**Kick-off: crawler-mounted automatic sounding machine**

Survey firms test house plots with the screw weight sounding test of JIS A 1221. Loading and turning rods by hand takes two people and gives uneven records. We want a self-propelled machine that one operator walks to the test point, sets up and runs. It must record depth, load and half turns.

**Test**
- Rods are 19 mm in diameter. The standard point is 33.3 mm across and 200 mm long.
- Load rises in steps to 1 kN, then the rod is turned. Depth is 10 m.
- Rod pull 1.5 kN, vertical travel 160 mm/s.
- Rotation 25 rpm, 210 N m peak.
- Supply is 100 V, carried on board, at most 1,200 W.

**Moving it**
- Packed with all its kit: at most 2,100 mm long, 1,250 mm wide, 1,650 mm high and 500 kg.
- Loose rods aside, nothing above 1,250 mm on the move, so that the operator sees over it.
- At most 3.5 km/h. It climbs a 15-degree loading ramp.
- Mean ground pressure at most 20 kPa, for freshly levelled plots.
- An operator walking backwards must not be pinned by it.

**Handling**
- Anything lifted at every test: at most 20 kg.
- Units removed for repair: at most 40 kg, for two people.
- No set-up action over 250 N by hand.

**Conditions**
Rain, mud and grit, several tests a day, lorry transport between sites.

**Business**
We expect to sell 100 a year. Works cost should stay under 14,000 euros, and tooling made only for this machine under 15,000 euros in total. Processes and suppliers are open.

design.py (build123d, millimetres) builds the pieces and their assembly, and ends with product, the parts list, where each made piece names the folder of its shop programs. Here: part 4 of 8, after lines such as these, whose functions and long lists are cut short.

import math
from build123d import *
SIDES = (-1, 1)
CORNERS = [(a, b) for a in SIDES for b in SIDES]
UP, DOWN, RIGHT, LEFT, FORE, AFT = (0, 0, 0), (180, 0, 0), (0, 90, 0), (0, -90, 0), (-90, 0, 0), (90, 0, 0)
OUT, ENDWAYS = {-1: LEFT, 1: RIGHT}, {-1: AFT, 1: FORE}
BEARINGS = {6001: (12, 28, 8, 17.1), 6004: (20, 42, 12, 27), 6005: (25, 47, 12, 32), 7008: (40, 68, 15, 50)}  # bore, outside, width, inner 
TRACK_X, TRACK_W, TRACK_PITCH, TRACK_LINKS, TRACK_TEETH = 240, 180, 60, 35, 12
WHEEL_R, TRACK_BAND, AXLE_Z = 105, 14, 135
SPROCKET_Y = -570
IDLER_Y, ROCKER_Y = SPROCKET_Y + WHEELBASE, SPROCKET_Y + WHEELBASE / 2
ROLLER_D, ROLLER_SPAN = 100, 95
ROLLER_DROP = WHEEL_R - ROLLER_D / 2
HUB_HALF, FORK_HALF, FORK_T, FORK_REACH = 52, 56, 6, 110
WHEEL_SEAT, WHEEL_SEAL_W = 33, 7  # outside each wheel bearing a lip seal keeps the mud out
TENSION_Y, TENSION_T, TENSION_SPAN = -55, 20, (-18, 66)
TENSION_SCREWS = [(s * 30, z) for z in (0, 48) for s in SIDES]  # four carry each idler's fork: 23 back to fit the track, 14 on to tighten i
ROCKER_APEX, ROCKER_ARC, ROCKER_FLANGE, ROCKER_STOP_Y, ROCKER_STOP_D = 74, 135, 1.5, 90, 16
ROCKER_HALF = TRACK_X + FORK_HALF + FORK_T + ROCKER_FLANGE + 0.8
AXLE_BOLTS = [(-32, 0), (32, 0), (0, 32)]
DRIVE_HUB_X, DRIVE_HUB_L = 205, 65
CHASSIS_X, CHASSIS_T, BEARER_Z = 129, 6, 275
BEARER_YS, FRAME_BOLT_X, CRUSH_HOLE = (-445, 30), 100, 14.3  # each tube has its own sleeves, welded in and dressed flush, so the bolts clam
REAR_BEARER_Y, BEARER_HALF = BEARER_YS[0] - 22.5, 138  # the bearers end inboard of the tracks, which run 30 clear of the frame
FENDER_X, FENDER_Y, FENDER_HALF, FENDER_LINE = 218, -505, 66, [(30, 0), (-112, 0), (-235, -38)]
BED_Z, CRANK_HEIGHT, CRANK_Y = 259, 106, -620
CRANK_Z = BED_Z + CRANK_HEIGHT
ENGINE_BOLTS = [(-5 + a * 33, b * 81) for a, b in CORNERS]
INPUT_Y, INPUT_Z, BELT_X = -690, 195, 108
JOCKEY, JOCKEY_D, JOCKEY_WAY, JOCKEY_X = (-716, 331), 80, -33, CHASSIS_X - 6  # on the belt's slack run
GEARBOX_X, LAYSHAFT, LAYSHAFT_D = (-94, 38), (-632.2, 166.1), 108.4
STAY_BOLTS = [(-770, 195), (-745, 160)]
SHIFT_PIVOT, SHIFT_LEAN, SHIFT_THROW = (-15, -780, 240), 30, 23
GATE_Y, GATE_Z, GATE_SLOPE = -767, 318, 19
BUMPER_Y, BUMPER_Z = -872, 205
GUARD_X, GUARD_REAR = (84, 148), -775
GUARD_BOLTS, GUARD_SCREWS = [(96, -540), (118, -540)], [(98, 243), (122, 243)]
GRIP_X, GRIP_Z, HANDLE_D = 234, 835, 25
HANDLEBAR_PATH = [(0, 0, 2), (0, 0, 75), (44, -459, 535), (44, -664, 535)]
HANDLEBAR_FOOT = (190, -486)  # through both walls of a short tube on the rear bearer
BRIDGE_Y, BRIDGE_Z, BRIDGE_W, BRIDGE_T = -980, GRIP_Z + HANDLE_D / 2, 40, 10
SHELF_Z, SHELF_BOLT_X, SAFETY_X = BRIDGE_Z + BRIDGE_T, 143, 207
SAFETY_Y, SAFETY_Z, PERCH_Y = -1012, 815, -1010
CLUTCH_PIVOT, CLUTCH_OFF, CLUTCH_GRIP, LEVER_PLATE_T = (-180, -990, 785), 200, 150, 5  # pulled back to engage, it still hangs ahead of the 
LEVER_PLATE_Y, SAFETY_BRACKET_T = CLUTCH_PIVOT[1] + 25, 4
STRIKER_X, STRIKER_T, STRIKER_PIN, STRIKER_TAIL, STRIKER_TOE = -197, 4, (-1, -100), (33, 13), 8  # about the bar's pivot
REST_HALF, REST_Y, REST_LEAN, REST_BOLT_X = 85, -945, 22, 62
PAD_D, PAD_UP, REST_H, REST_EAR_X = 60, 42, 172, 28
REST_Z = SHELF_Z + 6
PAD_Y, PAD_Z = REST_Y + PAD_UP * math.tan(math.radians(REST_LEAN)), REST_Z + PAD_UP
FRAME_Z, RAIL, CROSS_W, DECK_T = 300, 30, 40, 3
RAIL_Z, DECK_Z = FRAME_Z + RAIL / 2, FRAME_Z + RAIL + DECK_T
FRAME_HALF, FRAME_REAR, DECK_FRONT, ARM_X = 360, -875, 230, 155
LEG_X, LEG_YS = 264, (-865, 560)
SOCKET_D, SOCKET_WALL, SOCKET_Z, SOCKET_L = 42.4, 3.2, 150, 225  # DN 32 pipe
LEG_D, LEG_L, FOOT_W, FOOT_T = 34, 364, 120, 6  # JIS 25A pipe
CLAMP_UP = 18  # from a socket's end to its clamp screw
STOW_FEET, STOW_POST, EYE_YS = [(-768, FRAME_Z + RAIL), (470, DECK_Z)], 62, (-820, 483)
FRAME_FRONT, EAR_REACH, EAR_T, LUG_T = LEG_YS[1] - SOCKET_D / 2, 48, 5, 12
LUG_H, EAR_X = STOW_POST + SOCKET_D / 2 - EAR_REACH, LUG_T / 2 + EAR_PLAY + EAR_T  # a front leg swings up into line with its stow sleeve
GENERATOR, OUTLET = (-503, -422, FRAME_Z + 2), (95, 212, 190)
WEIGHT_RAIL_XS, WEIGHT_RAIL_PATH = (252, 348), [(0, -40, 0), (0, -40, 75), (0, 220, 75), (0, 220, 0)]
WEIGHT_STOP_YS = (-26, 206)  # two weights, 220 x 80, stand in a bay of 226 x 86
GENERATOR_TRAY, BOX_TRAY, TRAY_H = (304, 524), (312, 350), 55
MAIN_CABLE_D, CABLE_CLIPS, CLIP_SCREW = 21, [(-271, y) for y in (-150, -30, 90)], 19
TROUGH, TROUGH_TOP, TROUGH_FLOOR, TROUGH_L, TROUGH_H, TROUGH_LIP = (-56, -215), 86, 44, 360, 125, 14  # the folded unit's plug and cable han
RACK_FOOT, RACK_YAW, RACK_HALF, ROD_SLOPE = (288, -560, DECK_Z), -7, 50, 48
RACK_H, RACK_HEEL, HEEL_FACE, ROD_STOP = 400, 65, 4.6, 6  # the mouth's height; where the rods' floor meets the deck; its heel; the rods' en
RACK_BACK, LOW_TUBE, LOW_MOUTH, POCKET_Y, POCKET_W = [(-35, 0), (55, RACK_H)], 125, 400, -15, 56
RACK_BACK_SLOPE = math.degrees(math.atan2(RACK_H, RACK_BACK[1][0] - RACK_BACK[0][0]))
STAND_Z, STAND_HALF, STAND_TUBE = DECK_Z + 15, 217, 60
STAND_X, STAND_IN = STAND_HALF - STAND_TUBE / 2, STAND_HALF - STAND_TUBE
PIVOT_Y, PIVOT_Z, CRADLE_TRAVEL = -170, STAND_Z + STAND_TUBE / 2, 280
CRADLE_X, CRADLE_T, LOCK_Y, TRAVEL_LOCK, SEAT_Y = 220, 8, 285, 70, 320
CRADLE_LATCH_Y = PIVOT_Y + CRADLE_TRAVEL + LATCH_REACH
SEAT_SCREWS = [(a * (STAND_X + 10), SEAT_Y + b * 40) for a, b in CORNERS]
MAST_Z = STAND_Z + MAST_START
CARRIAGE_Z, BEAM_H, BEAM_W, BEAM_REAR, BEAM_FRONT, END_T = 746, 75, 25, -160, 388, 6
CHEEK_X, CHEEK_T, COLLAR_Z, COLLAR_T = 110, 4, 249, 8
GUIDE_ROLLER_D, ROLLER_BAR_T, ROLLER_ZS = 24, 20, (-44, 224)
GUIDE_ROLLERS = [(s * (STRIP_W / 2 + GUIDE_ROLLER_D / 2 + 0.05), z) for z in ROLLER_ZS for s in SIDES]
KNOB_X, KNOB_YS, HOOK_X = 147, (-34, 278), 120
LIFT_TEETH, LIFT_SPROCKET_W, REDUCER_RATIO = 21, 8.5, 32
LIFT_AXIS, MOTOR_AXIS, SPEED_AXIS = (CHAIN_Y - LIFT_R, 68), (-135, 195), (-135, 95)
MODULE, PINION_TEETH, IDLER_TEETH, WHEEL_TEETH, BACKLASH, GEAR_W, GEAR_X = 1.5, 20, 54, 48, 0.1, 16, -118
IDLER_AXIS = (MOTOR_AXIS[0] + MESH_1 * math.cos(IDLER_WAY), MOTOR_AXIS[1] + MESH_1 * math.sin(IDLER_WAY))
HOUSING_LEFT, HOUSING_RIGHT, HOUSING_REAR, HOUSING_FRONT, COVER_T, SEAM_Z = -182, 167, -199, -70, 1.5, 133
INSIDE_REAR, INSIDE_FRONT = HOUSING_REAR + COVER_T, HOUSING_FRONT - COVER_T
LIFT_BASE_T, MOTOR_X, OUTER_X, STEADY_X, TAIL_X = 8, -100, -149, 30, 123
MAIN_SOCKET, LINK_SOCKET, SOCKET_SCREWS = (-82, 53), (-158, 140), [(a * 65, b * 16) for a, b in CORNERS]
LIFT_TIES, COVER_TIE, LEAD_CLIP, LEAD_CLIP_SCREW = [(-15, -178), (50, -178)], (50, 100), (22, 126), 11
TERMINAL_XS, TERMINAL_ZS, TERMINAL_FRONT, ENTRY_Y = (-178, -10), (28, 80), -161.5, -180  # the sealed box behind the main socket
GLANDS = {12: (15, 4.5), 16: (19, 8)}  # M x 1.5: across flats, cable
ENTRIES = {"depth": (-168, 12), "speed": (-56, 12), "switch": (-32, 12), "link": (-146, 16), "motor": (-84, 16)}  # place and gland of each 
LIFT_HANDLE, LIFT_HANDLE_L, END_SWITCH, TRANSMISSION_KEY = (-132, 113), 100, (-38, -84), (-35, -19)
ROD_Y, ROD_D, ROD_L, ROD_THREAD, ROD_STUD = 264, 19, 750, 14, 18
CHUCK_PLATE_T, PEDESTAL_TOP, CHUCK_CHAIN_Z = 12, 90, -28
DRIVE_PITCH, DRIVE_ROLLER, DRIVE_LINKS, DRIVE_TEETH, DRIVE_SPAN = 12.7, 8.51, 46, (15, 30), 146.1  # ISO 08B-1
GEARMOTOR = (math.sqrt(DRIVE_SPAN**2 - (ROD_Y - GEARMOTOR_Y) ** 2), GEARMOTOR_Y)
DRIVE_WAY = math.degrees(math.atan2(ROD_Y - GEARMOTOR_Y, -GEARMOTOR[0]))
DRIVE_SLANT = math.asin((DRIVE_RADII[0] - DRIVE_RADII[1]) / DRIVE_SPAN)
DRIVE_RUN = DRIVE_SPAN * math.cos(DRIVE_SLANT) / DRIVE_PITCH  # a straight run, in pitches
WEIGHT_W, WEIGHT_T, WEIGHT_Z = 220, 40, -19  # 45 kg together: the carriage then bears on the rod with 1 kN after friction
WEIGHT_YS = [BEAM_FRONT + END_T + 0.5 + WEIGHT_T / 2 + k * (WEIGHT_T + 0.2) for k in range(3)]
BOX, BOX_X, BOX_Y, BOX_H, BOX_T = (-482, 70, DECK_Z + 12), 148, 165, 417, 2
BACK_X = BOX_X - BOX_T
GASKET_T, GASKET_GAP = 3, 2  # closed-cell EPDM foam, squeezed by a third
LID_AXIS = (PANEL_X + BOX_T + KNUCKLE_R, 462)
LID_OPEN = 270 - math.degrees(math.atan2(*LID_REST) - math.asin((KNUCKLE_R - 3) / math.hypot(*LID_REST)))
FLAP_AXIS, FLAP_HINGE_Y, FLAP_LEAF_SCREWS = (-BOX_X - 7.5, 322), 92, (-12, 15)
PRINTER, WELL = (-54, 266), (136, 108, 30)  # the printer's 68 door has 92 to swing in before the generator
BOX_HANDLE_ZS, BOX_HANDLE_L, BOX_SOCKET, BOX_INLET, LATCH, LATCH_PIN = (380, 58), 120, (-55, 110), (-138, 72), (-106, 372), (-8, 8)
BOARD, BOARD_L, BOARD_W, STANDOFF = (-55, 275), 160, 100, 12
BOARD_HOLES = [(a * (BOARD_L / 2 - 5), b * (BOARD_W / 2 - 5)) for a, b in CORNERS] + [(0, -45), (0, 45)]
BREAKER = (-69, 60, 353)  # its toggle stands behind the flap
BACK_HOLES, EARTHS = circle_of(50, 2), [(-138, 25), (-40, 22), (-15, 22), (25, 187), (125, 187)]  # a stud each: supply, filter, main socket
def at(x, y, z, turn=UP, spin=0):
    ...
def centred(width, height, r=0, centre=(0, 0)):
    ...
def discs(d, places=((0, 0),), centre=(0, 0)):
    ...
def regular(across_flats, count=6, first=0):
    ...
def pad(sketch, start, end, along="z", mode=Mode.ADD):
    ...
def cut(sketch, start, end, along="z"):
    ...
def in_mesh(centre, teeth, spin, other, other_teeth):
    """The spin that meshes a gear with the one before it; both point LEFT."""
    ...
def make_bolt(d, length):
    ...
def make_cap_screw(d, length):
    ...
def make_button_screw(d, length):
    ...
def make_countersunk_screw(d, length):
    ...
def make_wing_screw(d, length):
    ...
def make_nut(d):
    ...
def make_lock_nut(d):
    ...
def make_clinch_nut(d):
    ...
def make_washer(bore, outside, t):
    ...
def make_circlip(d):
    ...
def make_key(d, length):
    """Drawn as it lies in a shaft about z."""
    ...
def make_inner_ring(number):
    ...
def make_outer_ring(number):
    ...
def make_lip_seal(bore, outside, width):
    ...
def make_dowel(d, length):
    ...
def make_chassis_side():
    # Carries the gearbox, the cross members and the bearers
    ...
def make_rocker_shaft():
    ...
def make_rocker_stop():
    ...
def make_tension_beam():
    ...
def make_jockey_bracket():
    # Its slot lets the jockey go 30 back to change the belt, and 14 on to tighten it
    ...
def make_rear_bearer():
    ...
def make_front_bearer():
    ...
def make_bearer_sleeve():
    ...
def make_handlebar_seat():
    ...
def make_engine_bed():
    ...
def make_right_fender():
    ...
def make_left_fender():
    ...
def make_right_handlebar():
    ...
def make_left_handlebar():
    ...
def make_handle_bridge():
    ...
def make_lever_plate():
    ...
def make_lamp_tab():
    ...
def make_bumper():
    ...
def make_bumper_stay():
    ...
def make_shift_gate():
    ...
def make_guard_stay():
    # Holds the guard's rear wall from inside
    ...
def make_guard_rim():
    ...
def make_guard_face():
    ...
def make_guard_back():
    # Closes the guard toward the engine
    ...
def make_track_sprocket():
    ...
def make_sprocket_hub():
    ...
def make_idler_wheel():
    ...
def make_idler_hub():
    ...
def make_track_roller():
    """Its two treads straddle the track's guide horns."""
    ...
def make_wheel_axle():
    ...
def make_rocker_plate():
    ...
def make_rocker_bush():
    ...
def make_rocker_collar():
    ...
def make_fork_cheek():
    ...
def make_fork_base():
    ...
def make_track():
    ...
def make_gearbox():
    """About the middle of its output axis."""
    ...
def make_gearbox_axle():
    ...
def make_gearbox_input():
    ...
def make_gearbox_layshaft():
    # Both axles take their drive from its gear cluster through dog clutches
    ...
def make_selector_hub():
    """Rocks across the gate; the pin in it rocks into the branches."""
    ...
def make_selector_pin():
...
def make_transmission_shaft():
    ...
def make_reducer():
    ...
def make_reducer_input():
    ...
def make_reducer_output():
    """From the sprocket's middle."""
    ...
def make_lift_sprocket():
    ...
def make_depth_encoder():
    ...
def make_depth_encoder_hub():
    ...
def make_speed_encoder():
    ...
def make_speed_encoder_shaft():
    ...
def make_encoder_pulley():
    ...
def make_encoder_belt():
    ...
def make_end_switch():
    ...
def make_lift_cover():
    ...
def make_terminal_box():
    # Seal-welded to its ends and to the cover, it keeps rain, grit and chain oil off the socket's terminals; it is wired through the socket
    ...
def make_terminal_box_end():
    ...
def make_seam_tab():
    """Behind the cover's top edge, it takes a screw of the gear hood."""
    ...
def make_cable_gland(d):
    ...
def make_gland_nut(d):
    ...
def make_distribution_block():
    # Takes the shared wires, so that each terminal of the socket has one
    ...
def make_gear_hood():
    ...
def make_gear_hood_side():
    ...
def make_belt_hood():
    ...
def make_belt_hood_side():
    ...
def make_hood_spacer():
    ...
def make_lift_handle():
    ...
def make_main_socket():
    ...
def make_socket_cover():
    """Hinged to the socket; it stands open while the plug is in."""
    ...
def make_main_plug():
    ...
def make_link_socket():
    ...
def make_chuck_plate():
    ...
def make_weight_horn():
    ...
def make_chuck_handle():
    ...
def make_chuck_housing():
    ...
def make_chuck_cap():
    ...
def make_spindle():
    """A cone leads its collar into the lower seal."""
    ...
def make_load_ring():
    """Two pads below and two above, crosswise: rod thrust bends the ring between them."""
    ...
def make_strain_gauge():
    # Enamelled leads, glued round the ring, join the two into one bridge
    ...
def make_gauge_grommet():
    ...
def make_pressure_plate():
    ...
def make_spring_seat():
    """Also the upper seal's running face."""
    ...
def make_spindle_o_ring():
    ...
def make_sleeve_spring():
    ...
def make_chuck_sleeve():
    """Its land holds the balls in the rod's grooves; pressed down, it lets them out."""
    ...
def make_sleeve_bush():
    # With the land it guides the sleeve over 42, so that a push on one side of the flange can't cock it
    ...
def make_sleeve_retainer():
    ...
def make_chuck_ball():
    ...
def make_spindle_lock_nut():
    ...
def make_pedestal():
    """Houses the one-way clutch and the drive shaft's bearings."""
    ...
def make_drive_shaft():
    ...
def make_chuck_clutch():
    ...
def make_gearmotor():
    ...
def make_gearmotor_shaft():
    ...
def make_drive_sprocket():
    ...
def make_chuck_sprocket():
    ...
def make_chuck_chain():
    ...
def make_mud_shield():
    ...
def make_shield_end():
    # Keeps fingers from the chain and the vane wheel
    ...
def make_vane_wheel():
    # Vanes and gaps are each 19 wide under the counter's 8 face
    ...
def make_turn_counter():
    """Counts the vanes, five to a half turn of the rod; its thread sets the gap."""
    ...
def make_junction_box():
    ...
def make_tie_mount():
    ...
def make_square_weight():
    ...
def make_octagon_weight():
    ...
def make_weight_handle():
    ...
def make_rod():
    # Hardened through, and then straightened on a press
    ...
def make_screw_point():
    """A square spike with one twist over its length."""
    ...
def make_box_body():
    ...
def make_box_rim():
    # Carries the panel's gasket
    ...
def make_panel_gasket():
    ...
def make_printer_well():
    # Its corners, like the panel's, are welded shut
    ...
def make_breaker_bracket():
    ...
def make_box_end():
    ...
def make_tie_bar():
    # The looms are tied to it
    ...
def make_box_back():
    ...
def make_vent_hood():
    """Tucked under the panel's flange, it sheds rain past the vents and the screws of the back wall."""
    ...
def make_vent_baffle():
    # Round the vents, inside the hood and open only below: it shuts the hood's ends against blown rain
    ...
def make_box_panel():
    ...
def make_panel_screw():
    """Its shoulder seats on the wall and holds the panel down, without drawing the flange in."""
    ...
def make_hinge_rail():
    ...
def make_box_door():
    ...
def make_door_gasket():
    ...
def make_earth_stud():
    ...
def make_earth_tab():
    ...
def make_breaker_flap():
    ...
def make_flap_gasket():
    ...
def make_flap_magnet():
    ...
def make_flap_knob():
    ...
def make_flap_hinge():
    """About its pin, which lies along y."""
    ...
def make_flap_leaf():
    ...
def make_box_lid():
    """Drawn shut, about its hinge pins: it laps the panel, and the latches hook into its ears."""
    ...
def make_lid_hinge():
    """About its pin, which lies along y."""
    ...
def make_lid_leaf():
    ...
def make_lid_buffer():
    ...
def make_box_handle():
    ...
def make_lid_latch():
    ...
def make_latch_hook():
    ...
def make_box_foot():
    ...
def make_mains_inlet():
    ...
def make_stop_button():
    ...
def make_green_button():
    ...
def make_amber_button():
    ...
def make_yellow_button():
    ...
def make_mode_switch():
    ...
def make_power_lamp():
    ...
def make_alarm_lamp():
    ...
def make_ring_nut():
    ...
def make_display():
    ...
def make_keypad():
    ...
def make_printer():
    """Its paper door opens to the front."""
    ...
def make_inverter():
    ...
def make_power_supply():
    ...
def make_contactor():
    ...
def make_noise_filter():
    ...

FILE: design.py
def make_breaker():
    with BuildPart() as piece:
        pad(centred(80, 36, 2), 0, 50)
        pad(centred(40, 36, 2), 50, 66)
        pad(centred(8, 24, 2), 66, 76)
        cut(discs(4, BACK_HOLES), 0, 10)
    return piece.part


def make_board_spacer():
    with BuildPart() as piece:
        pad(regular(5.5) - discs(3), 0, STANDOFF)
    return piece.part


def make_processor_board():
    with BuildPart() as piece:
        pad(centred(BOARD_L, BOARD_W) - discs(3.2, BOARD_HOLES), 0, 1.6)
    return piece.part


if __name__ == "__main__":
    chassis_side = make_chassis_side()
    rocker_shaft = make_rocker_shaft()
    rocker_stop = make_rocker_stop()
    tension_beam = make_tension_beam()
    jockey_bracket = make_jockey_bracket()
    rear_bearer = make_rear_bearer()
    front_bearer = make_front_bearer()
    handlebar_seat = make_handlebar_seat()
    engine_bed = make_engine_bed()
    right_fender = make_right_fender()
    left_fender = make_left_fender()
    right_handlebar = make_right_handlebar()
    left_handlebar = make_left_handlebar()
    handle_bridge = make_handle_bridge()
    lever_plate = make_lever_plate()
    lamp_tab = make_lamp_tab()
    bumper = make_bumper()
    bumper_stay = make_bumper_stay()
    shift_gate = make_shift_gate()
    guard_stay = make_guard_stay()
    guard_rim = make_guard_rim()
    guard_face = make_guard_face()
    guard_back = make_guard_back()
    track_sprocket = make_track_sprocket()
    sprocket_hub = make_sprocket_hub()
    idler_wheel = make_idler_wheel()
    idler_hub = make_idler_hub()
    track_roller = make_track_roller()
    wheel_axle = make_wheel_axle()
    rocker_plate = make_rocker_plate()
    rocker_bush = make_rocker_bush()
    rocker_collar = make_rocker_collar()
    fork_cheek = make_fork_cheek()
    fork_base = make_fork_base()
    track_piece = make_track()
    gearbox = make_gearbox()
    gearbox_axle = make_gearbox_axle()
    gearbox_input = make_gearbox_input()
    gearbox_layshaft = make_gearbox_layshaft()
    selector_hub = make_selector_hub()
    selector_pin = make_selector_pin()
    shift_lever = make_shift_lever()
    crankcase = make_crankcase()
    crankshaft = make_crankshaft()
    fan_shroud = make_fan_shroud()
    starter_grip = make_starter_grip()
    fuel_tank = make_fuel_tank()
    fuel_cap = make_fuel_cap()
    air_cleaner_and_silencer = make_air_cleaner_and_silencer()
    engine_pulley = make_engine_pulley()
    gearbox_pulley = make_gearbox_pulley()
    v_belt = make_v_belt()
    jockey_pulley = make_jockey_pulley()
    jockey_hub = make_jockey_hub()

    grip = make_grip()
    lever_perch = make_lever_perch()
    steering_lever = make_steering_lever()
    throttle_strap = make_throttle_strap()
    throttle = make_throttle()
    clutch_quadrant = make_clutch_quadrant()
    clutch_lever = make_clutch_lever()
    clutch_grip = make_clutch_grip()
    safety_bar = make_safety_bar()
    right_bar_bracket = make_right_bar_bracket()
    left_bar_bracket = make_left_bar_bracket()
    bar_striker = make_bar_striker()
    striker_pin = make_striker_pin()
    plunger_barrel = make_plunger_barrel()
    bar_plunger = make_bar_plunger()
    bar_collar = make_bar_collar()
    shelf = make_shelf()
    rest_base = make_rest_base()
    right_rest_upright = make_right_rest_upright()
    left_rest_upright = make_left_rest_upright()
    rest_pad = make_rest_pad()
    outer_rail = make_outer_rail()
    inner_rail = make_inner_rail()
    cross_tube = make_cross_tube()
    end_tie = make_end_tie()
    arm_rail = make_arm_rail()
    arm_tie = make_arm_tie()
    deck_piece = make_deck()
    cable_trough = make_cable_trough()
    trough_end = make_trough_end()
    cable_clip = make_cable_clip(MAIN_CABLE_D, CLIP_SCREW)
    lead_clip = make_cable_clip(GLANDS[16][1], LEAD_CLIP_SCREW)
    leg_socket = make_leg_socket()
    front_socket = make_front_socket()
    stow_sleeve = make_stow_sleeve()
    stow_post = make_stow_post()
    leg_lug = make_leg_lug()
    socket_ear = make_socket_ear()
    leg_pin = make_leg_pin()
    weight_rail = make_weight_rail()
    weight_stop = make_weight_stop()
    clamp_boss = make_clamp_boss()
    tommy_boss = make_tommy_boss()
    tommy_screw = make_tommy_screw()
    lifting_eye = make_lifting_eye()
    cradle_guide = make_cradle_guide()
    outrigger = make_outrigger()
    generator_tray = make_generator_tray()
    box_tray = make_box_tray()
    rack_side = make_rack_side()
    rack_back = make_rack_back()
    rack_floor = make_rack_floor()
    rod_keeper = make_rod_keeper()
    lower_rack_floor = make_lower_rack_floor()
    tool_pocket = make_tool_pocket()
    tool_pocket_flank = make_tool_pocket_flank()
    pocket_cheek = make_pocket_cheek()
    outer_pocket_cheek = make_outer_pocket_cheek()
    pocket_floor = make_pocket_floor()
    long_trim = make_long_trim()
    short_trim = make_short_trim()
    leg_tube = make_leg_tube()
    leg_cap = make_leg_cap()
    foot_plate = make_foot_plate()
    seat_pad = make_seat_pad()
    packing_board = make_packing_board()
    generator_shell = make_generator_shell()
    generator_starter = make_generator_starter()
    generator_switch = make_generator_switch()
    generator_exhaust_cover = make_generator_exhaust_cover()
    generator_panel = make_generator_panel()
    mains_plug = make_mains_plug()
    generator_cap = make_generator_cap()
    stand_rail = make_stand_rail()
    mast_seat = make_mast_seat()
    rod_guide = make_rod_guide()
    pivot_bush = make_pivot_bush()
    pivot_shaft = make_pivot_shaft()
    cradle_roller = make_cradle_roller()
    cradle_roller_hub = make_cradle_roller_hub()
    cradle_latch = make_cradle_latch()
    latch_screw = make_latch_screw()
    lock_pin = make_lock_pin()
    buffer = make_buffer()
    mast_foot = make_mast_foot()
    mast_tube = make_mast_tube()
    chain_nut_strip = make_chain_nut_strip()
    mast_cap = make_mast_cap()
    guide_post = make_guide_post()
    top_bar = make_top_bar()
    stop_pad = make_stop_pad()
    bar_cap = make_bar_cap()
    switch_dog = make_switch_dog()
    long_dog = make_long_dog()
    guide_strip = make_guide_strip()
    chain_strip = make_chain_strip()
    chain_anchor = make_chain_anchor()
    lift_chain = make_lift_chain()
    guide_cheek = make_guide_cheek()
    roller_bar = make_roller_bar()
    beam_tube = make_beam_tube()
    beam_end = make_beam_end()
    collar = make_collar()
    clamp_lug = make_clamp_lug()
    locating_pin = make_locating_pin()
    roller_pin = make_roller_pin()
    guide_roller = make_guide_roller()
    guide_roller_hub = make_guide_roller_hub()
    slide_pad = make_slide_pad()
    clamp_block = make_clamp_block()
    clamp_knob = make_clamp_knob()
    lift_base = make_lift_base()
    hook_strip = make_hook_strip()
    side_guide = make_side_guide()
    motor_plate = make_motor_plate()
    outer_plate = make_outer_plate()
    steady_plate = make_steady_plate()
    tail_plate = make_tail_plate()
    lift_motor = make_lift_motor()
    lift_rotor = make_lift_rotor()
    motor_pinion = make_motor_pinion()
    idler_gear = make_idler_gear()
    idler_sleeve = make_idler_sleeve()
    hollow_gear = make_hollow_gear()
    gear_bush = make_gear_bush()
    one_way_clutch = make_one_way_clutch()
    transmission_shaft = make_transmission_shaft()
    reducer = make_reducer()
    reducer_input = make_reducer_input()
    reducer_output = make_reducer_output()
    lift_sprocket = make_lift_sprocket()
    depth_encoder = make_depth_encoder()
    depth_encoder_hub = make_depth_encoder_hub()
    speed_encoder = make_speed_encoder()
    speed_encoder_shaft = make_speed_encoder_shaft()
    encoder_pulley = make_encoder_pulley()
    encoder_belt = make_encoder_belt()
    end_switch = make_end_switch()
    lift_cover = make_lift_cover()
    terminal_box = make_terminal_box()
    terminal_box_end = make_terminal_box_end()
    seam_tab = make_seam_tab()
    distribution_block = make_distribution_block()
    cable_gland_m12 = make_cable_gland(12)
    cable_gland_m16 = make_cable_gland(16)
    gland_nut_m12 = make_gland_nut(12)
    gland_nut_m16 = make_gland_nut(16)
    gear_hood = make_gear_hood()
    gear_hood_side = make_gear_hood_side()
    belt_hood = make_belt_hood()
    belt_hood_side = make_belt_hood_side()
    hood_spacer = make_hood_spacer()
    lift_handle = make_lift_handle()
    main_socket = make_main_socket()
    socket_cover = make_socket_cover()
    main_plug = make_main_plug()
    link_socket = make_link_socket()
    chuck_plate = make_chuck_plate()
    weight_horn = make_weight_horn()
    chuck_handle = make_chuck_handle()
    chuck_housing = make_chuck_housing()
    chuck_cap = make_chuck_cap()
    spindle = make_spindle()
    load_ring = make_load_ring()
    strain_gauge = make_strain_gauge()
    gauge_grommet = make_gauge_grommet()
    pressure_plate = make_pressure_plate()
    spring_seat = make_spring_seat()
    spindle_o_ring = make_spindle_o_ring()
    sleeve_spring = make_sleeve_spring()
    chuck_sleeve = make_chuck_sleeve()
    sleeve_bush = make_sleeve_bush()
    sleeve_retainer = make_sleeve_retainer()
    chuck_ball = make_chuck_ball()
    spindle_lock_nut = make_spindle_lock_nut()
    pedestal = make_pedestal()
    drive_shaft = make_drive_shaft()
    chuck_clutch = make_chuck_clutch()
    gearmotor = make_gearmotor()
    gearmotor_shaft = make_gearmotor_shaft()
    drive_sprocket = make_drive_sprocket()
    chuck_sprocket = make_chuck_sprocket()
    chuck_chain = make_chuck_chain()
    mud_shield = make_mud_shield()
    shield_end = make_shield_end()
    vane_wheel = make_vane_wheel()
    turn_counter = make_turn_counter()
    junction_box = make_junction_box()
    tie_mount = make_tie_mount()
    square_weight = make_square_weight()
    octagon_weight = make_octagon_weight()
    weight_handle = make_weight_handle()
    rod = make_rod()
    screw_point = make_screw_point()
    box_body = make_box_body()
    box_rim = make_box_rim()
    panel_gasket = make_panel_gasket()
    printer_well = make_printer_well()
    breaker_bracket = make_breaker_bracket()
    box_end = make_box_end()
    tie_bar = make_tie_bar()
    box_back = make_box_back()
    vent_hood = make_vent_hood()
    vent_baffle = make_vent_baffle()
    box_panel = make_box_panel()
    panel_screw = make_panel_screw()
    hinge_rail = make_hinge_rail()
    box_door = make_box_door()
    door_gasket = make_door_gasket()
    earth_stud = make_earth_stud()
    earth_tab = make_earth_tab()
    breaker_flap = make_breaker_flap()
    flap_gasket = make_flap_gasket()
    flap_knob = make_flap_knob()
    flap_magnet = make_flap_magnet()
    flap_hinge = make_flap_hinge()
    flap_leaf = make_flap_leaf()
    box_lid = make_box_lid()
    lid_hinge = make_lid_hinge()
    lid_leaf = make_lid_leaf()
    lid_buffer = make_lid_buffer()
    box_handle = make_box_handle()
    lid_latch = make_lid_latch()
    latch_hook = make_latch_hook()
    box_foot = make_box_foot()
    mains_inlet = make_mains_inlet()
    stop_button = make_stop_button()
    green_button = make_green_button()
    amber_button = make_amber_button()
    yellow_button = make_yellow_button()
    mode_switch = make_mode_switch()
    power_lamp = make_power_lamp()
    alarm_lamp = make_alarm_lamp()
    ring_nut = make_ring_nut()
    display = make_display()
    keypad = make_keypad()
    printer = make_printer()
    inverter = make_inverter()
    power_supply = make_power_supply()
    contactor = make_contactor()
    noise_filter = make_noise_filter()
    breaker = make_breaker()
    board_spacer = make_board_spacer()
    processor_board = make_processor_board()
    end_washer_8_4x24x2 = make_washer(8.4, 24, 2)
    bolt_m8x16 = make_bolt(8, 16)
    end_washer_10_5x35x3 = make_washer(10.5, 35, 3)
    bolt_m10x20 = make_bolt(10, 20)
    outer_ring_6004 = make_outer_ring(6004)
    inner_ring_6004 = make_inner_ring(6004)
    spacer_20x26x4 = make_washer(20, 26, 4)
    seal_sleeve = make_washer(20, 25, FORK_HALF - WHEEL_SEAT - BEARINGS[6004][2])
    wheel_seal = make_lip_seal(25, 42, WHEEL_SEAL_W)
    shaft_seal = make_lip_seal(45, 62, 7)
    bolt_m12x100 = make_bolt(12, 100)
    nut_m12 = make_nut(12)
    clinch_nut_m6 = make_clinch_nut(6)
    clinch_nut_m5 = make_clinch_nut(5)
    bearer_sleeve = make_bearer_sleeve()
    frame_sleeve = make_frame_sleeve()
    bolt_m8x70 = make_bolt(8, 70)
    lock_nut_m8 = make_lock_nut(8)
    end_washer_8_4x17x2 = make_washer(8.4, 17, 2)
    bolt_m8x25 = make_bolt(8, 25)
    button_screw_m10x25 = make_button_screw(10, 25)
    cap_screw_m6x8 = make_cap_screw(6, 8)
    bolt_m8x30 = make_bolt(8, 30)
    cap_screw_m6x12 = make_cap_screw(6, 12)
    button_screw_m8x25 = make_button_screw(8, 25)
    bolt_m6x16 = make_bolt(6, 16)
    lock_nut_m6 = make_lock_nut(6)
    countersunk_screw_m6x25 = make_countersunk_screw(6, 25)
    bolt_m10x35 = make_bolt(10, 35)
    lock_nut_m10 = make_lock_nut(10)
    wing_screw_m8x20 = make_wing_screw(8, 20)
    circlip_8 = make_circlip(8)
    end_washer_6_2x20x0_5 = make_washer(6.2, 20, 0.5)
    button_screw_m3x6 = make_button_screw(3, 6)
    button_screw_m5x8 = make_button_screw(5, 8)
    countersunk_screw_m6x16 = make_countersunk_screw(6, 16)
    countersunk_screw_m5x16 = make_countersunk_screw(5, 16)
    dowel_4x16 = make_dowel(4, 16)
    bolt_m10x30 = make_bolt(10, 30)
    circlip_16 = make_circlip(16)
    key_4x4x16 = make_key(12, 16)
    outer_ring_6001 = make_outer_ring(6001)
    inner_ring_6001 = make_inner_ring(6001)
    end_washer_4_3x18x2 = make_washer(4.3, 18, 2)
    button_screw_m4x12 = make_button_screw(4, 12)
    button_screw_m4x10 = make_button_screw(4, 10)
    button_screw_m4x8 = make_button_screw(4, 8)
    button_screw_m4x16 = make_button_screw(4, 16)
    countersunk_screw_m5x20 = make_countersunk_screw(5, 20)
    cap_screw_m6x20 = make_cap_screw(6, 20)
    end_washer_5_3x20x1_5 = make_washer(5.3, 20, 1.5)
    cap_screw_m5x12 = make_cap_screw(5, 12)
    end_washer_6_4x16x1_6 = make_washer(6.4, 16, 1.6)
    cap_screw_m6x35 = make_cap_screw(6, 35)
    circlip_20 = make_circlip(20)
    button_screw_m3x10 = make_button_screw(3, 10)
    cap_screw_m6x25 = make_cap_screw(6, 25)
    roller_outer_ring = make_outer_ring(7008)
    roller_inner_ring = make_inner_ring(7008)
    angular_outer_ring = make_outer_ring(7008)
    angular_inner_ring = make_inner_ring(7008)
    spacer_40_3x48x15 = make_washer(40.3, 48, 15)
    button_screw_m4x20 = make_button_screw(4, 20)
    outer_ring_6005 = make_outer_ring(6005)
    inner_ring_6005 = make_inner_ring(6005)
    key_6x6x25 = make_key(20, 25)
    bolt_m8x100 = make_bolt(8, 100)
    spacer_25x31x7 = make_washer(25, 31, 7)
    key_8x7x25 = make_key(25, 25)
    circlip_25 = make_circlip(25)
    key_12x8x28 = make_key(40, 28)
    circlip_40 = make_circlip(40)
    circlip_35 = make_circlip(35)
    clinch_nut_m4 = make_clinch_nut(4)
    wing_screw_m6x8 = make_wing_screw(6, 8)
    spacer_4_3x9x2 = make_washer(4.3, 9, GASKET_GAP)
    button_screw_m5x10 = make_button_screw(5, 10)
    nut_m4 = make_nut(4)

    # Places that several copies share
    tracks = [at(s * TRACK_X, 0, AXLE_Z) for s in SIDES]
    idlers = [track * at(0, IDLER_Y, 0, RIGHT) for track in tracks]
    rollers = [track * at(0, ROCKER_Y + s * ROLLER_SPAN, -ROLLER_DROP, RIGHT) for track in tracks for s in SIDES]
    axles = [at(s * DRIVE_HUB_X, SPROCKET_Y, AXLE_Z, OUT[s]) for s in SIDES]
    tensioners = [track * at(x, 0, z) for track in tracks for x, z in TENSION_SCREWS]
    engine, crank, gearbox_in = at(0, CRANK_Y, CRANK_Z), at(BELT_X, CRANK_Y, CRANK_Z, RIGHT), at(BELT_X, INPUT_Y, INPUT_Z, RIGHT)
    jockey, plunger = at(BELT_X, *JOCKEY, RIGHT), at(STRIKER_X, LEVER_PLATE_Y + LEVER_PLATE_T, CLUTCH_PIVOT[2], FORE)
    rest_ears = [at(s * (REST_HALF + REST_EAR_X), REST_Y, REST_Z, (-REST_LEAN, 0, 0)) * at(0, 0, REST_H) for s in SIDES]
    clutch, selector = at(*CLUTCH_PIVOT, (CLUTCH_OFF, 0, 0)), at(*SHIFT_PIVOT, (SHIFT_LEAN, -SHIFT_THROW, 0))
    knee, bend = (Vector(*HANDLEBAR_FOOT, FRAME_Z) + Vector(p) for p in HANDLEBAR_PATH[1:3])
    down_the_post = (knee - bend).normalized()
    throttle_seat = Plane(bend + down_the_post * 48, x_dir=(down_the_post.Y, -down_the_post.X, 0), z_dir=down_the_post).location * Rot(*AFT)
    sockets = [at(s * LEG_X, LEG_YS[0], SOCKET_Z + SOCKET_L, (0, 180, 0)) for s in SIDES] + [at(s * LEG_X, LEG_YS[1], SOCKET_Z) for s in SIDES]
    stows = [at(s * LEG_X, y, z) for y, z in STOW_FEET for s in SIDES]
    clamps = [socket * at(0, SOCKET_D / 2, CLAMP_UP, FORE) for socket in sockets] + [stow * at(0, 0, STOW_POST + SOCKET_D, spin=90) for stow in stows]
    knees = [at(s * LEG_X, LEG_YS[1] - EAR_REACH, z, turn) for s in SIDES for z, turn in ((DECK_Z + LUG_H, UP), (FRAME_Z - LUG_H, (0, 180, 0)))]
    rack = at(*RACK_FOOT, spin=RACK_YAW)
    chute, rack_rear = rack * at(0, RACK_HEEL, 0, (ROD_SLOPE, 0, 0)), rack * at(0, *RACK_BACK[0], (RACK_BACK_SLOPE, 0, 0))
    nest = math.sqrt(ROD_D**2 - 10**2)  # rise from one layer of rods to the next
    stored = [chute * at(x, ROD_STOP, ROD_D / 2 + layer * nest, FORE) for layer, xs in enumerate(((-40, -20, 0, 20, 40), (-30, -10, 10, 30), (-20, 0))) for x in xs]
    mast, carriage, box, generator = at(0, 0, MAST_Z), at(0, 0, CARRIAGE_Z), at(*BOX), at(*GENERATOR)
    flanks = {-1: 180, 1: 0}
    cradle_ends = [at(s * CRADLE_X, PIVOT_Y, PIVOT_Z, OUT[s]) for s in SIDES]
    latch_pivots = [at(s * (CRADLE_X + CRADLE_T + 1), CRADLE_LATCH_Y, PIVOT_Z, OUT[s]) for s in SIDES]
    guide_pins = [carriage * at(s * (CHEEK_X - CHEEK_T - ROLLER_BAR_T), y, z, OUT[s]) for s in SIDES for y, z in GUIDE_ROLLERS]
    idler_spin = in_mesh(MOTOR_AXIS, PINION_TEETH, 0, IDLER_AXIS, IDLER_TEETH)
    wheel_spin = in_mesh(IDLER_AXIS, IDLER_TEETH, idler_spin, LIFT_AXIS, WHEEL_TEETH)
    first, second, third = (carriage * at(GEAR_X, *axis, LEFT, spin) for axis, spin in ((MOTOR_AXIS, 0), (IDLER_AXIS, idler_spin), (LIFT_AXIS, wheel_spin)))
    climber = carriage * at(0, *LIFT_AXIS, RIGHT, 90 + 180 / LIFT_TEETH)
    encoders = [carriage * at(OUTER_X - 10, *LIFT_AXIS, LEFT, 90), carriage * at(TAIL_X, *SPEED_AXIS, LEFT, 90)]
    lift_handles = [carriage * at(x, *LIFT_HANDLE, OUT[s]) for s, x in zip(SIDES, (HOUSING_LEFT, HOUSING_RIGHT))]
    connectors = [carriage * at(MAIN_SOCKET[0], HOUSING_REAR, MAIN_SOCKET[1], AFT), box * at(BOX_SOCKET[0], BOX_Y, BOX_SOCKET[1], FORE)]
    link, inlet = carriage * at(LINK_SOCKET[0], HOUSING_FRONT, LINK_SOCKET[1], FORE), box * at(BOX_X, *BOX_INLET, RIGHT)
    entries = {d: [carriage * at(x, ENTRY_Y, TERMINAL_ZS[1]) for x, size in ENTRIES.values() if size == d] for d in GLANDS}
    lead_seat = carriage * at(LEAD_CLIP[0], INSIDE_REAR, LEAD_CLIP[1], FORE, -90)
    chuck, drive = carriage * at(0, ROD_Y, 0), carriage * at(*GEARMOTOR, 0)
    small_spin = DRIVE_WAY + 90 - math.degrees(DRIVE_SLANT)
    driver, driven = drive * Rot(0, 0, small_spin), chuck * Rot(0, 0, small_spin + DRIVE_RUN % 1 * 360 / DRIVE_TEETH[1])
    knobs = [carriage * at(s * KNOB_X, y, z) for y, z in zip(KNOB_YS, (LIFT_BASE_T, CHUCK_PLATE_T)) for s in SIDES]
    weights = [carriage * at(0, y, WEIGHT_Z) for y in WEIGHT_YS]
    panel, board = box * at(0, 0, BOX_H), box * at(BACK_X - STANDOFF, *BOARD, LEFT, -90)
    earth_tabs = [panel * at(-62, -138, -BOX_T, DOWN), box * at(BOX_T - BOX_X, -60, 345, RIGHT), box * at(-75, BOX_T - BOX_Y, 150, FORE), box * at(-BOX_X - GASKET_GAP, -60, 150, RIGHT),
                  box * at(115, BOX_Y, 90, FORE), box * at(115, BOX_TRAY[1] / 2, 15, FORE)]
    lid, breaker_seat = box * at(LID_AXIS[0], 0, LID_AXIS[1], (0, LID_OPEN, 0)), box * at(*BREAKER, LEFT, 90)
    flap_hinges = [box * at(FLAP_AXIS[0], s * FLAP_HINGE_Y, FLAP_AXIS[1]) for s in SIDES]
    lid_latches = [box * at(LATCH[0], s * BOX_Y, LATCH[1], ENDWAYS[s], flanks[-s]) for s in SIDES]
    well = box * at(PRINTER[0], BOX_T + WELL[2] - BOX_Y, PRINTER[1], AFT)

    assembly = Compound(children=[
        at(0, CRANK_Y, BED_Z) * engine_bed,  # Engine bed-1
        *[at(x, 0, 0) * chassis_side for x in (-CHASSIS_X - CHASSIS_T, CHASSIS_X)],  # Chassis side
        at(0, ROCKER_Y, AXLE_Z) * rocker_shaft,  # Rocker shaft-1
        *[at(a * CHASSIS_X, ROCKER_Y + b * ROCKER_STOP_Y, AXLE_Z, OUT[a]) * rocker_stop for a, b in CORNERS],  # Rocker stop
        at(0, TENSION_Y, AXLE_Z) * tension_beam,  # Tension beam-1
        at(0, 0, 0) * jockey_bracket,  # Jockey bracket-1
        at(0, REAR_BEARER_Y, BEARER_Z + 12.5) * rear_bearer,  # Rear bearer-1
        at(0, BEARER_YS[1], BEARER_Z + 12.5) * front_bearer,  # Front bearer-1
        *[at(s * HANDLEBAR_FOOT[0], HANDLEBAR_FOOT[1], FRAME_Z + 20, spin=flanks[s]) * handlebar_seat for s in SIDES],  # Handlebar seat

        at(-FENDER_X, FENDER_Y, FRAME_Z) * left_fender,  # Left fender-1
        at(FENDER_X, FENDER_Y, FRAME_Z) * right_fender,  # Right fender-1
        at(-HANDLEBAR_FOOT[0], HANDLEBAR_FOOT[1], FRAME_Z) * left_handlebar,  # Left handlebar-1
        at(*HANDLEBAR_FOOT, FRAME_Z) * right_handlebar,  # Right handlebar-1
        at(0, BRIDGE_Y, BRIDGE_Z) * handle_bridge,  # Handle bridge-1
        at(CLUTCH_PIVOT[0], LEVER_PLATE_Y, CLUTCH_PIVOT[2]) * lever_plate,  # Lever plate-1
        at(28, BRIDGE_Y - BRIDGE_W / 2, SHELF_Z - 3) * lamp_tab,  # Lamp tab-1
        at(0, SPROCKET_Y, AXLE_Z) * gearbox,  # Gearbox-1
        *[place * gearbox_axle for place in axles],  # Gearbox axle
        gearbox_in * gearbox_input,  # Gearbox input-1
        at(0, *LAYSHAFT, RIGHT) * gearbox_layshaft,  # Gearbox layshaft-1
        selector * selector_hub,  # Selector hub-1
        selector * selector_pin,  # Selector pin-1
        gearbox_in * gearbox_pulley,  # Gearbox pulley-1
        gearbox_in * at(0, 0, 16) * end_washer_8_4x24x2,  # End washer 8.4x24x2-1
        gearbox_in * at(0, 0, 18) * bolt_m8x16,  # Bolt M8x16-1
        *[at(s * (CHASSIS_X + CHASSIS_T), SPROCKET_Y + y, AXLE_Z + z, OUT[s]) * bolt_m8x16 for s in SIDES for y, z in AXLE_BOLTS],  # Bolt M8x16
        at(0, BUMPER_Y, BUMPER_Z) * bumper,  # Bumper-1
        *[at(x + 2 * s, 0, 0) * bumper_stay for s, x in zip(SIDES, GEARBOX_X)],  # Bumper stay
        at(0, GATE_Y, GATE_Z, (GATE_SLOPE, 0, 0)) * shift_gate,  # Shift gate-1
        at(0, GUARD_REAR + 1.5, 0) * guard_stay,  # Guard stay-1
        *[at(x + 4 * s, y, z, OUT[s]) * bolt_m8x16 for s, x in zip(SIDES, GEARBOX_X) for y, z in STAY_BOLTS],  # Bolt M8x16
        selector * shift_lever,  # Shift lever-1
        *[place * sprocket_hub for place in axles],  # Sprocket hub
        *[track * at(0, SPROCKET_Y, 0, RIGHT) * track_sprocket for track in tracks],  # Track sprocket
        *[place * at(0, 0, DRIVE_HUB_L) * end_washer_10_5x35x3 for place in axles],  # End washer 10.5x35x3
        *[place * at(0, 0, DRIVE_HUB_L + 3) * bolt_m10x20 for place in axles],  # Bolt M10x20
        *[place * idler_hub for place in idlers],  # Idler hub
        *[place * idler_wheel for place in idlers],  # Idler wheel
        *[place * wheel_axle for place in idlers],  # Wheel axle
        *[place * at(0, 0, s * WHEEL_SEAT, UP if s > 0 else DOWN) * outer_ring_6004 for place in idlers for s in SIDES],  # Outer ring 6004
        *[place * at(0, 0, s * WHEEL_SEAT, UP if s > 0 else DOWN) * inner_ring_6004 for place in idlers for s in SIDES],  # Inner ring 6004
        *[place * at(0, 0, s * FORK_HALF, DOWN if s > 0 else UP) * seal_sleeve for place in idlers for s in SIDES],  # Seal sleeve
        *[place * at(0, 0, s * HUB_HALF, DOWN if s > 0 else UP) * wheel_seal for place in idlers for s in SIDES],  # Wheel seal
        *[place * track_roller for place in rollers],  # Track roller
        *[place * wheel_axle for place in rollers],  # Wheel axle
        *[place * at(0, 0, s * WHEEL_SEAT, UP if s > 0 else DOWN) * outer_ring_6004 for place in rollers for s in SIDES],  # Outer ring 6004
        *[place * at(0, 0, s * WHEEL_SEAT, UP if s > 0 else DOWN) * inner_ring_6004 for place in rollers for s in SIDES],  # Inner ring 6004
        *[place * at(0, 0, s * FORK_HALF, DOWN if s > 0 else UP) * seal_sleeve for place in rollers for s in SIDES],  # Seal sleeve
        *[place * at(0, 0, s * HUB_HALF, DOWN if s > 0 else UP) * wheel_seal for place in rollers for s in SIDES],  # Wheel seal
        *[track * at(0, IDLER_Y - FORK_REACH, 0) * fork_base for track in tracks],  # Fork base
        *[track * at(s * (FORK_HALF + FORK_T / 2), IDLER_Y, 0) * fork_cheek for track in tracks for s in SIDES],  # Fork cheek
        *[place * at(0, IDLER_Y - FORK_REACH, 0, FORE) * bolt_m12x100 for place in tensioners],  # Bolt M12x100
        *[place * at(0, IDLER_Y - FORK_REACH - 10, 0, AFT) * nut_m12 for place in tensioners],  # Nut M12
        *[place * at(0, TENSION_Y + TENSION_T / 2, 0, FORE) * nut_m12 for place in tensioners],  # Nut M12
        *[place * at(0, TENSION_Y - TENSION_T / 2, 0, AFT) * nut_m12 for place in tensioners],  # Nut M12
        *[place * at(0, 0, s * (FORK_HALF + FORK_T), UP if s > 0 else DOWN) * bolt_m10x20 for place in idlers for s in SIDES],  # Bolt M10x20
        *[at(s * (CHASSIS_X + CHASSIS_T), ROCKER_Y, AXLE_Z, OUT[s]) * rocker_collar for s in SIDES],  # Rocker collar
        *[at(s * (TRACK_X - FORK_HALF - FORK_T / 2), ROCKER_Y, AXLE_Z) * rocker_plate for s in SIDES],  # Rocker plate
        *[at(s * (TRACK_X + FORK_HALF + FORK_T / 2), ROCKER_Y, AXLE_Z) * rocker_plate for s in SIDES],  # Rocker plate
        *[place * at(0, 0, s * (FORK_HALF + FORK_T), UP if s > 0 else DOWN) * bolt_m10x20 for place in rollers for s in SIDES],  # Bolt M10x20
        *[track * at(s * (FORK_HALF + FORK_T), ROCKER_Y, 0, OUT[s]) * rocker_bush for track in tracks for s in SIDES],  # Rocker bush
        *[at(s * ROCKER_HALF, ROCKER_Y, AXLE_Z, OUT[s]) * end_washer_10_5x35x3 for s in SIDES],  # End washer 10.5x35x3
        *[at(s * (ROCKER_HALF + 3), ROCKER_Y, AXLE_Z, OUT[s]) * bolt_m10x20 for s in SIDES],  # Bolt M10x20
        *[track * at(0, SPROCKET_Y, 0) * track_piece for track in tracks],  # Track
        at(0, BEARER_YS[1], RAIL_Z) * cross_tube,  # Cross tube-1
        *[at(s * LEG_X, 0, RAIL_Z) * inner_rail for s in SIDES],  # Inner rail
        *[at(0, y, RAIL_Z) * cross_tube for y in (BEARER_YS[0], DECK_FRONT - CROSS_W / 2)],  # Cross tube
        *[place * leg_socket for place in sockets[:2]],  # Leg socket
        *[at(s * (LEG_X + SOCKET_D / 2), FRAME_REAR + RAIL / 2, RAIL_Z, OUT[s]) * end_tie for s in SIDES],  # End tie
        *[at(s * (FRAME_HALF - RAIL / 2), 0, RAIL_Z) * outer_rail for s in SIDES],  # Outer rail
        *[at(s * (ARM_X + RAIL / 2), DECK_FRONT, RAIL_Z) * arm_rail for s in SIDES],  # Arm rail
        *[at(s * (ARM_X + RAIL), FRAME_FRONT - RAIL / 2, RAIL_Z, OUT[s]) * arm_tie for s in SIDES],  # Arm tie
        at(0, 0, DECK_Z) * deck_piece,  # Deck-1
        at(*TROUGH, DECK_Z) * cable_trough,  # Cable trough-1
        *[at(*TROUGH, DECK_Z, spin=flanks[s]) * at(0, TROUGH_L / 2, 0) * trough_end for s in SIDES],  # Trough end
        *[at(s * (FRAME_HALF + 4), y, FRAME_Z) * lifting_eye for y in EYE_YS for s in SIDES],  # Lifting eye
        *[place * stow_post for place in stows],  # Stow post
        *[place * at(0, 0, STOW_POST + SOCKET_D / 2, AFT) * stow_sleeve for place in stows],  # Stow sleeve
        *[place * clamp_boss for place in clamps[:2] + clamps[4:]],  # Clamp boss
        *[place * leg_lug for place in knees],  # Leg lug
        *[at(x, 0, DECK_Z) * weight_rail for x in WEIGHT_RAIL_XS],  # Weight rail
        *[at(sum(WEIGHT_RAIL_XS) / 2, y, DECK_Z) * weight_stop for y in WEIGHT_STOP_YS],  # Weight stop
        *[at(s * (CRADLE_X + CRADLE_T / 2 + 1), 0, PIVOT_Z) * cradle_guide for s in SIDES],  # Cradle guide
        *[at(-FRAME_HALF, BOX[1] + s * 85, DECK_Z - RAIL / 2) * outrigger for s in SIDES],  # Outrigger
        *[at(18 - FRAME_HALF, GENERATOR[1] + s * 150, FRAME_Z - RAIL / 2) * outrigger for s in SIDES],  # Outrigger
        at(-FRAME_HALF - GENERATOR_TRAY[0] / 2, GENERATOR[1], FRAME_Z) * generator_tray,  # Generator tray-1
        at(BOX[0], BOX[1], DECK_Z) * box_tray,  # Box tray-1
        rack * at(-RACK_HALF - 1, 0, 0) * rack_side,  # Rack side-1
        chute * rack_floor,  # Rack floor-1
        chute * at(0, 0, ROD_D + nest + 1) * rod_keeper,  # Rod keeper-1
        chute * at(0, 0, -LOW_TUBE) * lower_rack_floor,  # Lower rack floor-1
        rack_rear * rack_back,  # Rack back-1
        rack * at(RACK_HALF + 1, 0, 0) * rack_side,  # Rack side-2
        rack_rear * tool_pocket,  # Tool pocket-1
        rack_rear * tool_pocket_flank,  # Tool pocket flank-1
        rack * at(RACK_HALF + 3, POCKET_Y, 0) * pocket_cheek,  # Pocket cheek-1
        rack * at(RACK_HALF + 4, POCKET_Y, 0) * pocket_floor,  # Pocket floor-1
        rack * at(RACK_HALF + POCKET_W + 5, POCKET_Y, 0) * outer_pocket_cheek,  # Outer pocket cheek-1
        *[at(x, y, DECK_Z - DECK_T, DOWN) * clinch_nut_m6 for x, y in SEAT_SCREWS],  # Clinch nut M6
        *[at(x - CLIP_SCREW, y, DECK_Z - DECK_T, DOWN) * clinch_nut_m5 for x, y in CABLE_CLIPS],  # Clinch nut M5
        *[at(s * FRAME_BOLT_X, y, BEARER_Z) * bearer_sleeve for y in BEARER_YS for s in SIDES],  # Bearer sleeve
        *[at(s * FRAME_BOLT_X, y, FRAME_Z) * frame_sleeve for y in BEARER_YS for s in SIDES],  # Frame sleeve
        *[at(s * FRAME_BOLT_X, y, DECK_Z) * bolt_m8x70 for y in BEARER_YS for s in SIDES],  # Bolt M8x70
        *[at(s * FRAME_BOLT_X, y, BEARER_Z, DOWN) * end_washer_8_4x24x2 for y in BEARER_YS for s in SIDES],  # End washer 8.4x24x2
        *[at(s * FRAME_BOLT_X, y, BEARER_Z - 2, DOWN) * lock_nut_m8 for y in BEARER_YS for s in SIDES],  # Lock nut M8
        engine * crankcase,  # Crankcase-1
        crank * crankshaft,  # Crankshaft-1
        engine * fan_shroud,  # Fan shroud-1
        engine * starter_grip,  # Starter grip-1
        *[engine * at(x, y, -92) * end_washer_8_4x17x2 for x, y in ENGINE_BOLTS],  # End washer 8.4x17x2
        *[engine * at(x, y, -90) * bolt_m8x25 for x, y in ENGINE_BOLTS],  # Bolt M8x25
        engine * fuel_tank,  # Fuel tank-1
        engine * at(-40, -55, 212) * fuel_cap,  # Fuel cap-1
        crank * engine_pulley,  # Engine pulley-1
        crank * at(0, 0, 16) * end_washer_8_4x24x2,  # End washer 8.4x24x2-6
        crank * at(0, 0, 18) * bolt_m8x16,  # Bolt M8x16-12
        jockey * jockey_hub,  # Jockey hub-1
        jockey * jockey_pulley,  # Jockey pulley-1
        at(CHASSIS_X, *JOCKEY, RIGHT) * button_screw_m10x25,  # Button screw M10x25-1
        at(BELT_X, 0, 0) * v_belt,  # V belt-1
        at(0, 0, 0) * guard_rim,  # Guard rim-1
        at(0, 0, 0) * guard_face,  # Guard face-1
        at(GUARD_X[0], 0, 0) * guard_back,  # Guard back-1
        *[at(x, y, BED_Z + 1.5) * cap_screw_m6x8 for x, y in GUARD_BOLTS],  # Cap screw M6x8
        *[at(x, GUARD_REAR, z, AFT) * cap_screw_m6x8 for x, z in GUARD_SCREWS],  # Cap screw M6x8
        engine * air_cleaner_and_silencer,  # Air cleaner and silencer-1
        at(0, BRIDGE_Y, SHELF_Z) * shelf,  # Shelf-1
        at(0, SAFETY_Y, SAFETY_Z) * safety_bar,  # Safety bar-1
        at(STRIKER_X, SAFETY_Y, SAFETY_Z) * bar_striker,  # Bar striker-1
        at(STRIKER_X, SAFETY_Y, SAFETY_Z) * at(0, *STRIKER_PIN, RIGHT) * striker_pin,  # Striker pin-1
        at(-SHELF_BOLT_X, BRIDGE_Y, BRIDGE_Z) * left_bar_bracket,  # Left bar bracket-1
        at(SHELF_BOLT_X, BRIDGE_Y, BRIDGE_Z) * right_bar_bracket,  # Right bar bracket-1
        *[at(s * (SAFETY_X + 0.3), SAFETY_Y, SAFETY_Z, OUT[s]) * bar_collar for s in SIDES],  # Bar collar
        *[at(s * SHELF_BOLT_X, BRIDGE_Y, BRIDGE_Z - SAFETY_BRACKET_T, DOWN) * bolt_m8x30 for s in SIDES],  # Bolt M8x30
        *[at(s * SHELF_BOLT_X, BRIDGE_Y, SHELF_Z + 3) * lock_nut_m8 for s in SIDES],  # Lock nut M8
        throttle_seat * throttle,  # Throttle-1
        throttle_seat * throttle_strap,  # Throttle strap-1
        *[at(s * GRIP_X, PERCH_Y, GRIP_Z) * lever_perch for s in SIDES],  # Lever perch
        *[at(s * GRIP_X, PERCH_Y, GRIP_Z - 34) * steering_lever for s in SIDES],  # Steering lever
        *[at(s * GRIP_X, PERCH_Y - 15, GRIP_Z, AFT) * grip for s in SIDES],  # Grip
        at(*CLUTCH_PIVOT) * clutch_quadrant,  # Clutch quadrant-1
        clutch * clutch_lever,  # Clutch lever-1
        clutch * at(0, 0, CLUTCH_GRIP) * clutch_grip,  # Clutch grip-1
        *[at(CLUTCH_PIVOT[0], LEVER_PLATE_Y + LEVER_PLATE_T, CLUTCH_PIVOT[2] + s * 16, FORE) * cap_screw_m6x12 for s in SIDES],  # Cap screw M6x12
        plunger * plunger_barrel,  # Plunger barrel-1
        plunger * bar_plunger,  # Bar plunger-1
        at(0, BRIDGE_Y, SHELF_Z + 3) * rest_base,  # Rest base-1
        at(-REST_HALF, REST_Y, REST_Z, (-REST_LEAN, 0, 0)) * left_rest_upright,  # Left rest upright-1
        at(REST_HALF, REST_Y, REST_Z, (-REST_LEAN, 0, 0)) * right_rest_upright,  # Right rest upright-1
        at(0, PAD_Y, PAD_Z, RIGHT) * rest_pad,  # Rest pad-1
        *[at(s * (REST_HALF + 5), PAD_Y, PAD_Z, OUT[s]) * button_screw_m8x25 for s in SIDES],  # Button screw M8x25
        *[place * bolt_m6x16 for place in rest_ears],  # Bolt M6x16
        *[place * at(0, 0, -5, DOWN) * lock_nut_m6 for place in rest_ears],  # Lock nut M6
        *[at(s * REST_BOLT_X, BRIDGE_Y, BRIDGE_Z, DOWN) * bolt_m8x30 for s in SIDES],  # Bolt M8x30
        *[at(s * REST_BOLT_X, BRIDGE_Y, REST_Z) * lock_nut_m8 for s in SIDES],  # Lock nut M8
        *[rack * at(s * (RACK_HALF + 1), RACK_BACK[1][0] + 4, RACK_H) * long_trim for s in SIDES],  # Long trim
        rack_rear * at(0, math.dist(*RACK_BACK), -1, FORE, 90) * short_trim,  # Short trim-1
        *[chute * at(s * (RACK_HALF + 1), LOW_MOUTH, -LOW_TUBE / 2 - 8, FORE) * short_trim for s in SIDES],  # Short trim
        chute * at(0, LOW_MOUTH, 1 - LOW_TUBE, FORE, 90) * short_trim,  # Short trim-4
        *[at(s * (STAND_X + 10), SEAT_Y, STAND_Z) * seat_pad for s in SIDES],  # Seat pad
        *[at(x, y, STAND_Z - 0.08) * countersunk_screw_m6x25 for x, y in SEAT_SCREWS],  # Countersunk screw M6x25
        *[place * front_socket for place in sockets[2:]],  # Front socket
        *[place * tommy_boss for place in clamps[2:4]],  # Tommy boss
        *[place * at(s * (EAR_X - EAR_T / 2), 0, 0) * socket_ear for place in knees for s in SIDES],  # Socket ear
        *[place * at(EAR_X, 0, 0, RIGHT) * bolt_m10x35 for place in knees[::2]],  # Bolt M10x35
        *[place * at(-EAR_X, 0, 0, LEFT) * lock_nut_m10 for place in knees[::2]],  # Lock nut M10
        *[place * at(-s * EAR_X, 0, 0, OUT[-s]) * leg_pin for s, place in zip(SIDES, knees[1::2])],  # Leg pin
        *[at(s * LEG_X, LEG_YS[1], 0) * foot_plate for s in SIDES],  # Foot plate
        *[at(s * LEG_X, LEG_YS[1], FOOT_T) * leg_tube for s in SIDES],  # Leg tube
        *[at(s * LEG_X, LEG_YS[1], FOOT_T + LEG_L) * leg_cap for s in SIDES],  # Leg cap
        *[place * at(0, 0, 20 + (LEG_D - SOCKET_D) / 2) * wing_screw_m8x20 for place in clamps[:2] + clamps[4:]],  # Wing screw M8x20
        *[place * at(0, 0, 30 + (LEG_D - SOCKET_D) / 2) * tommy_screw for place in clamps[2:4]],  # Tommy screw
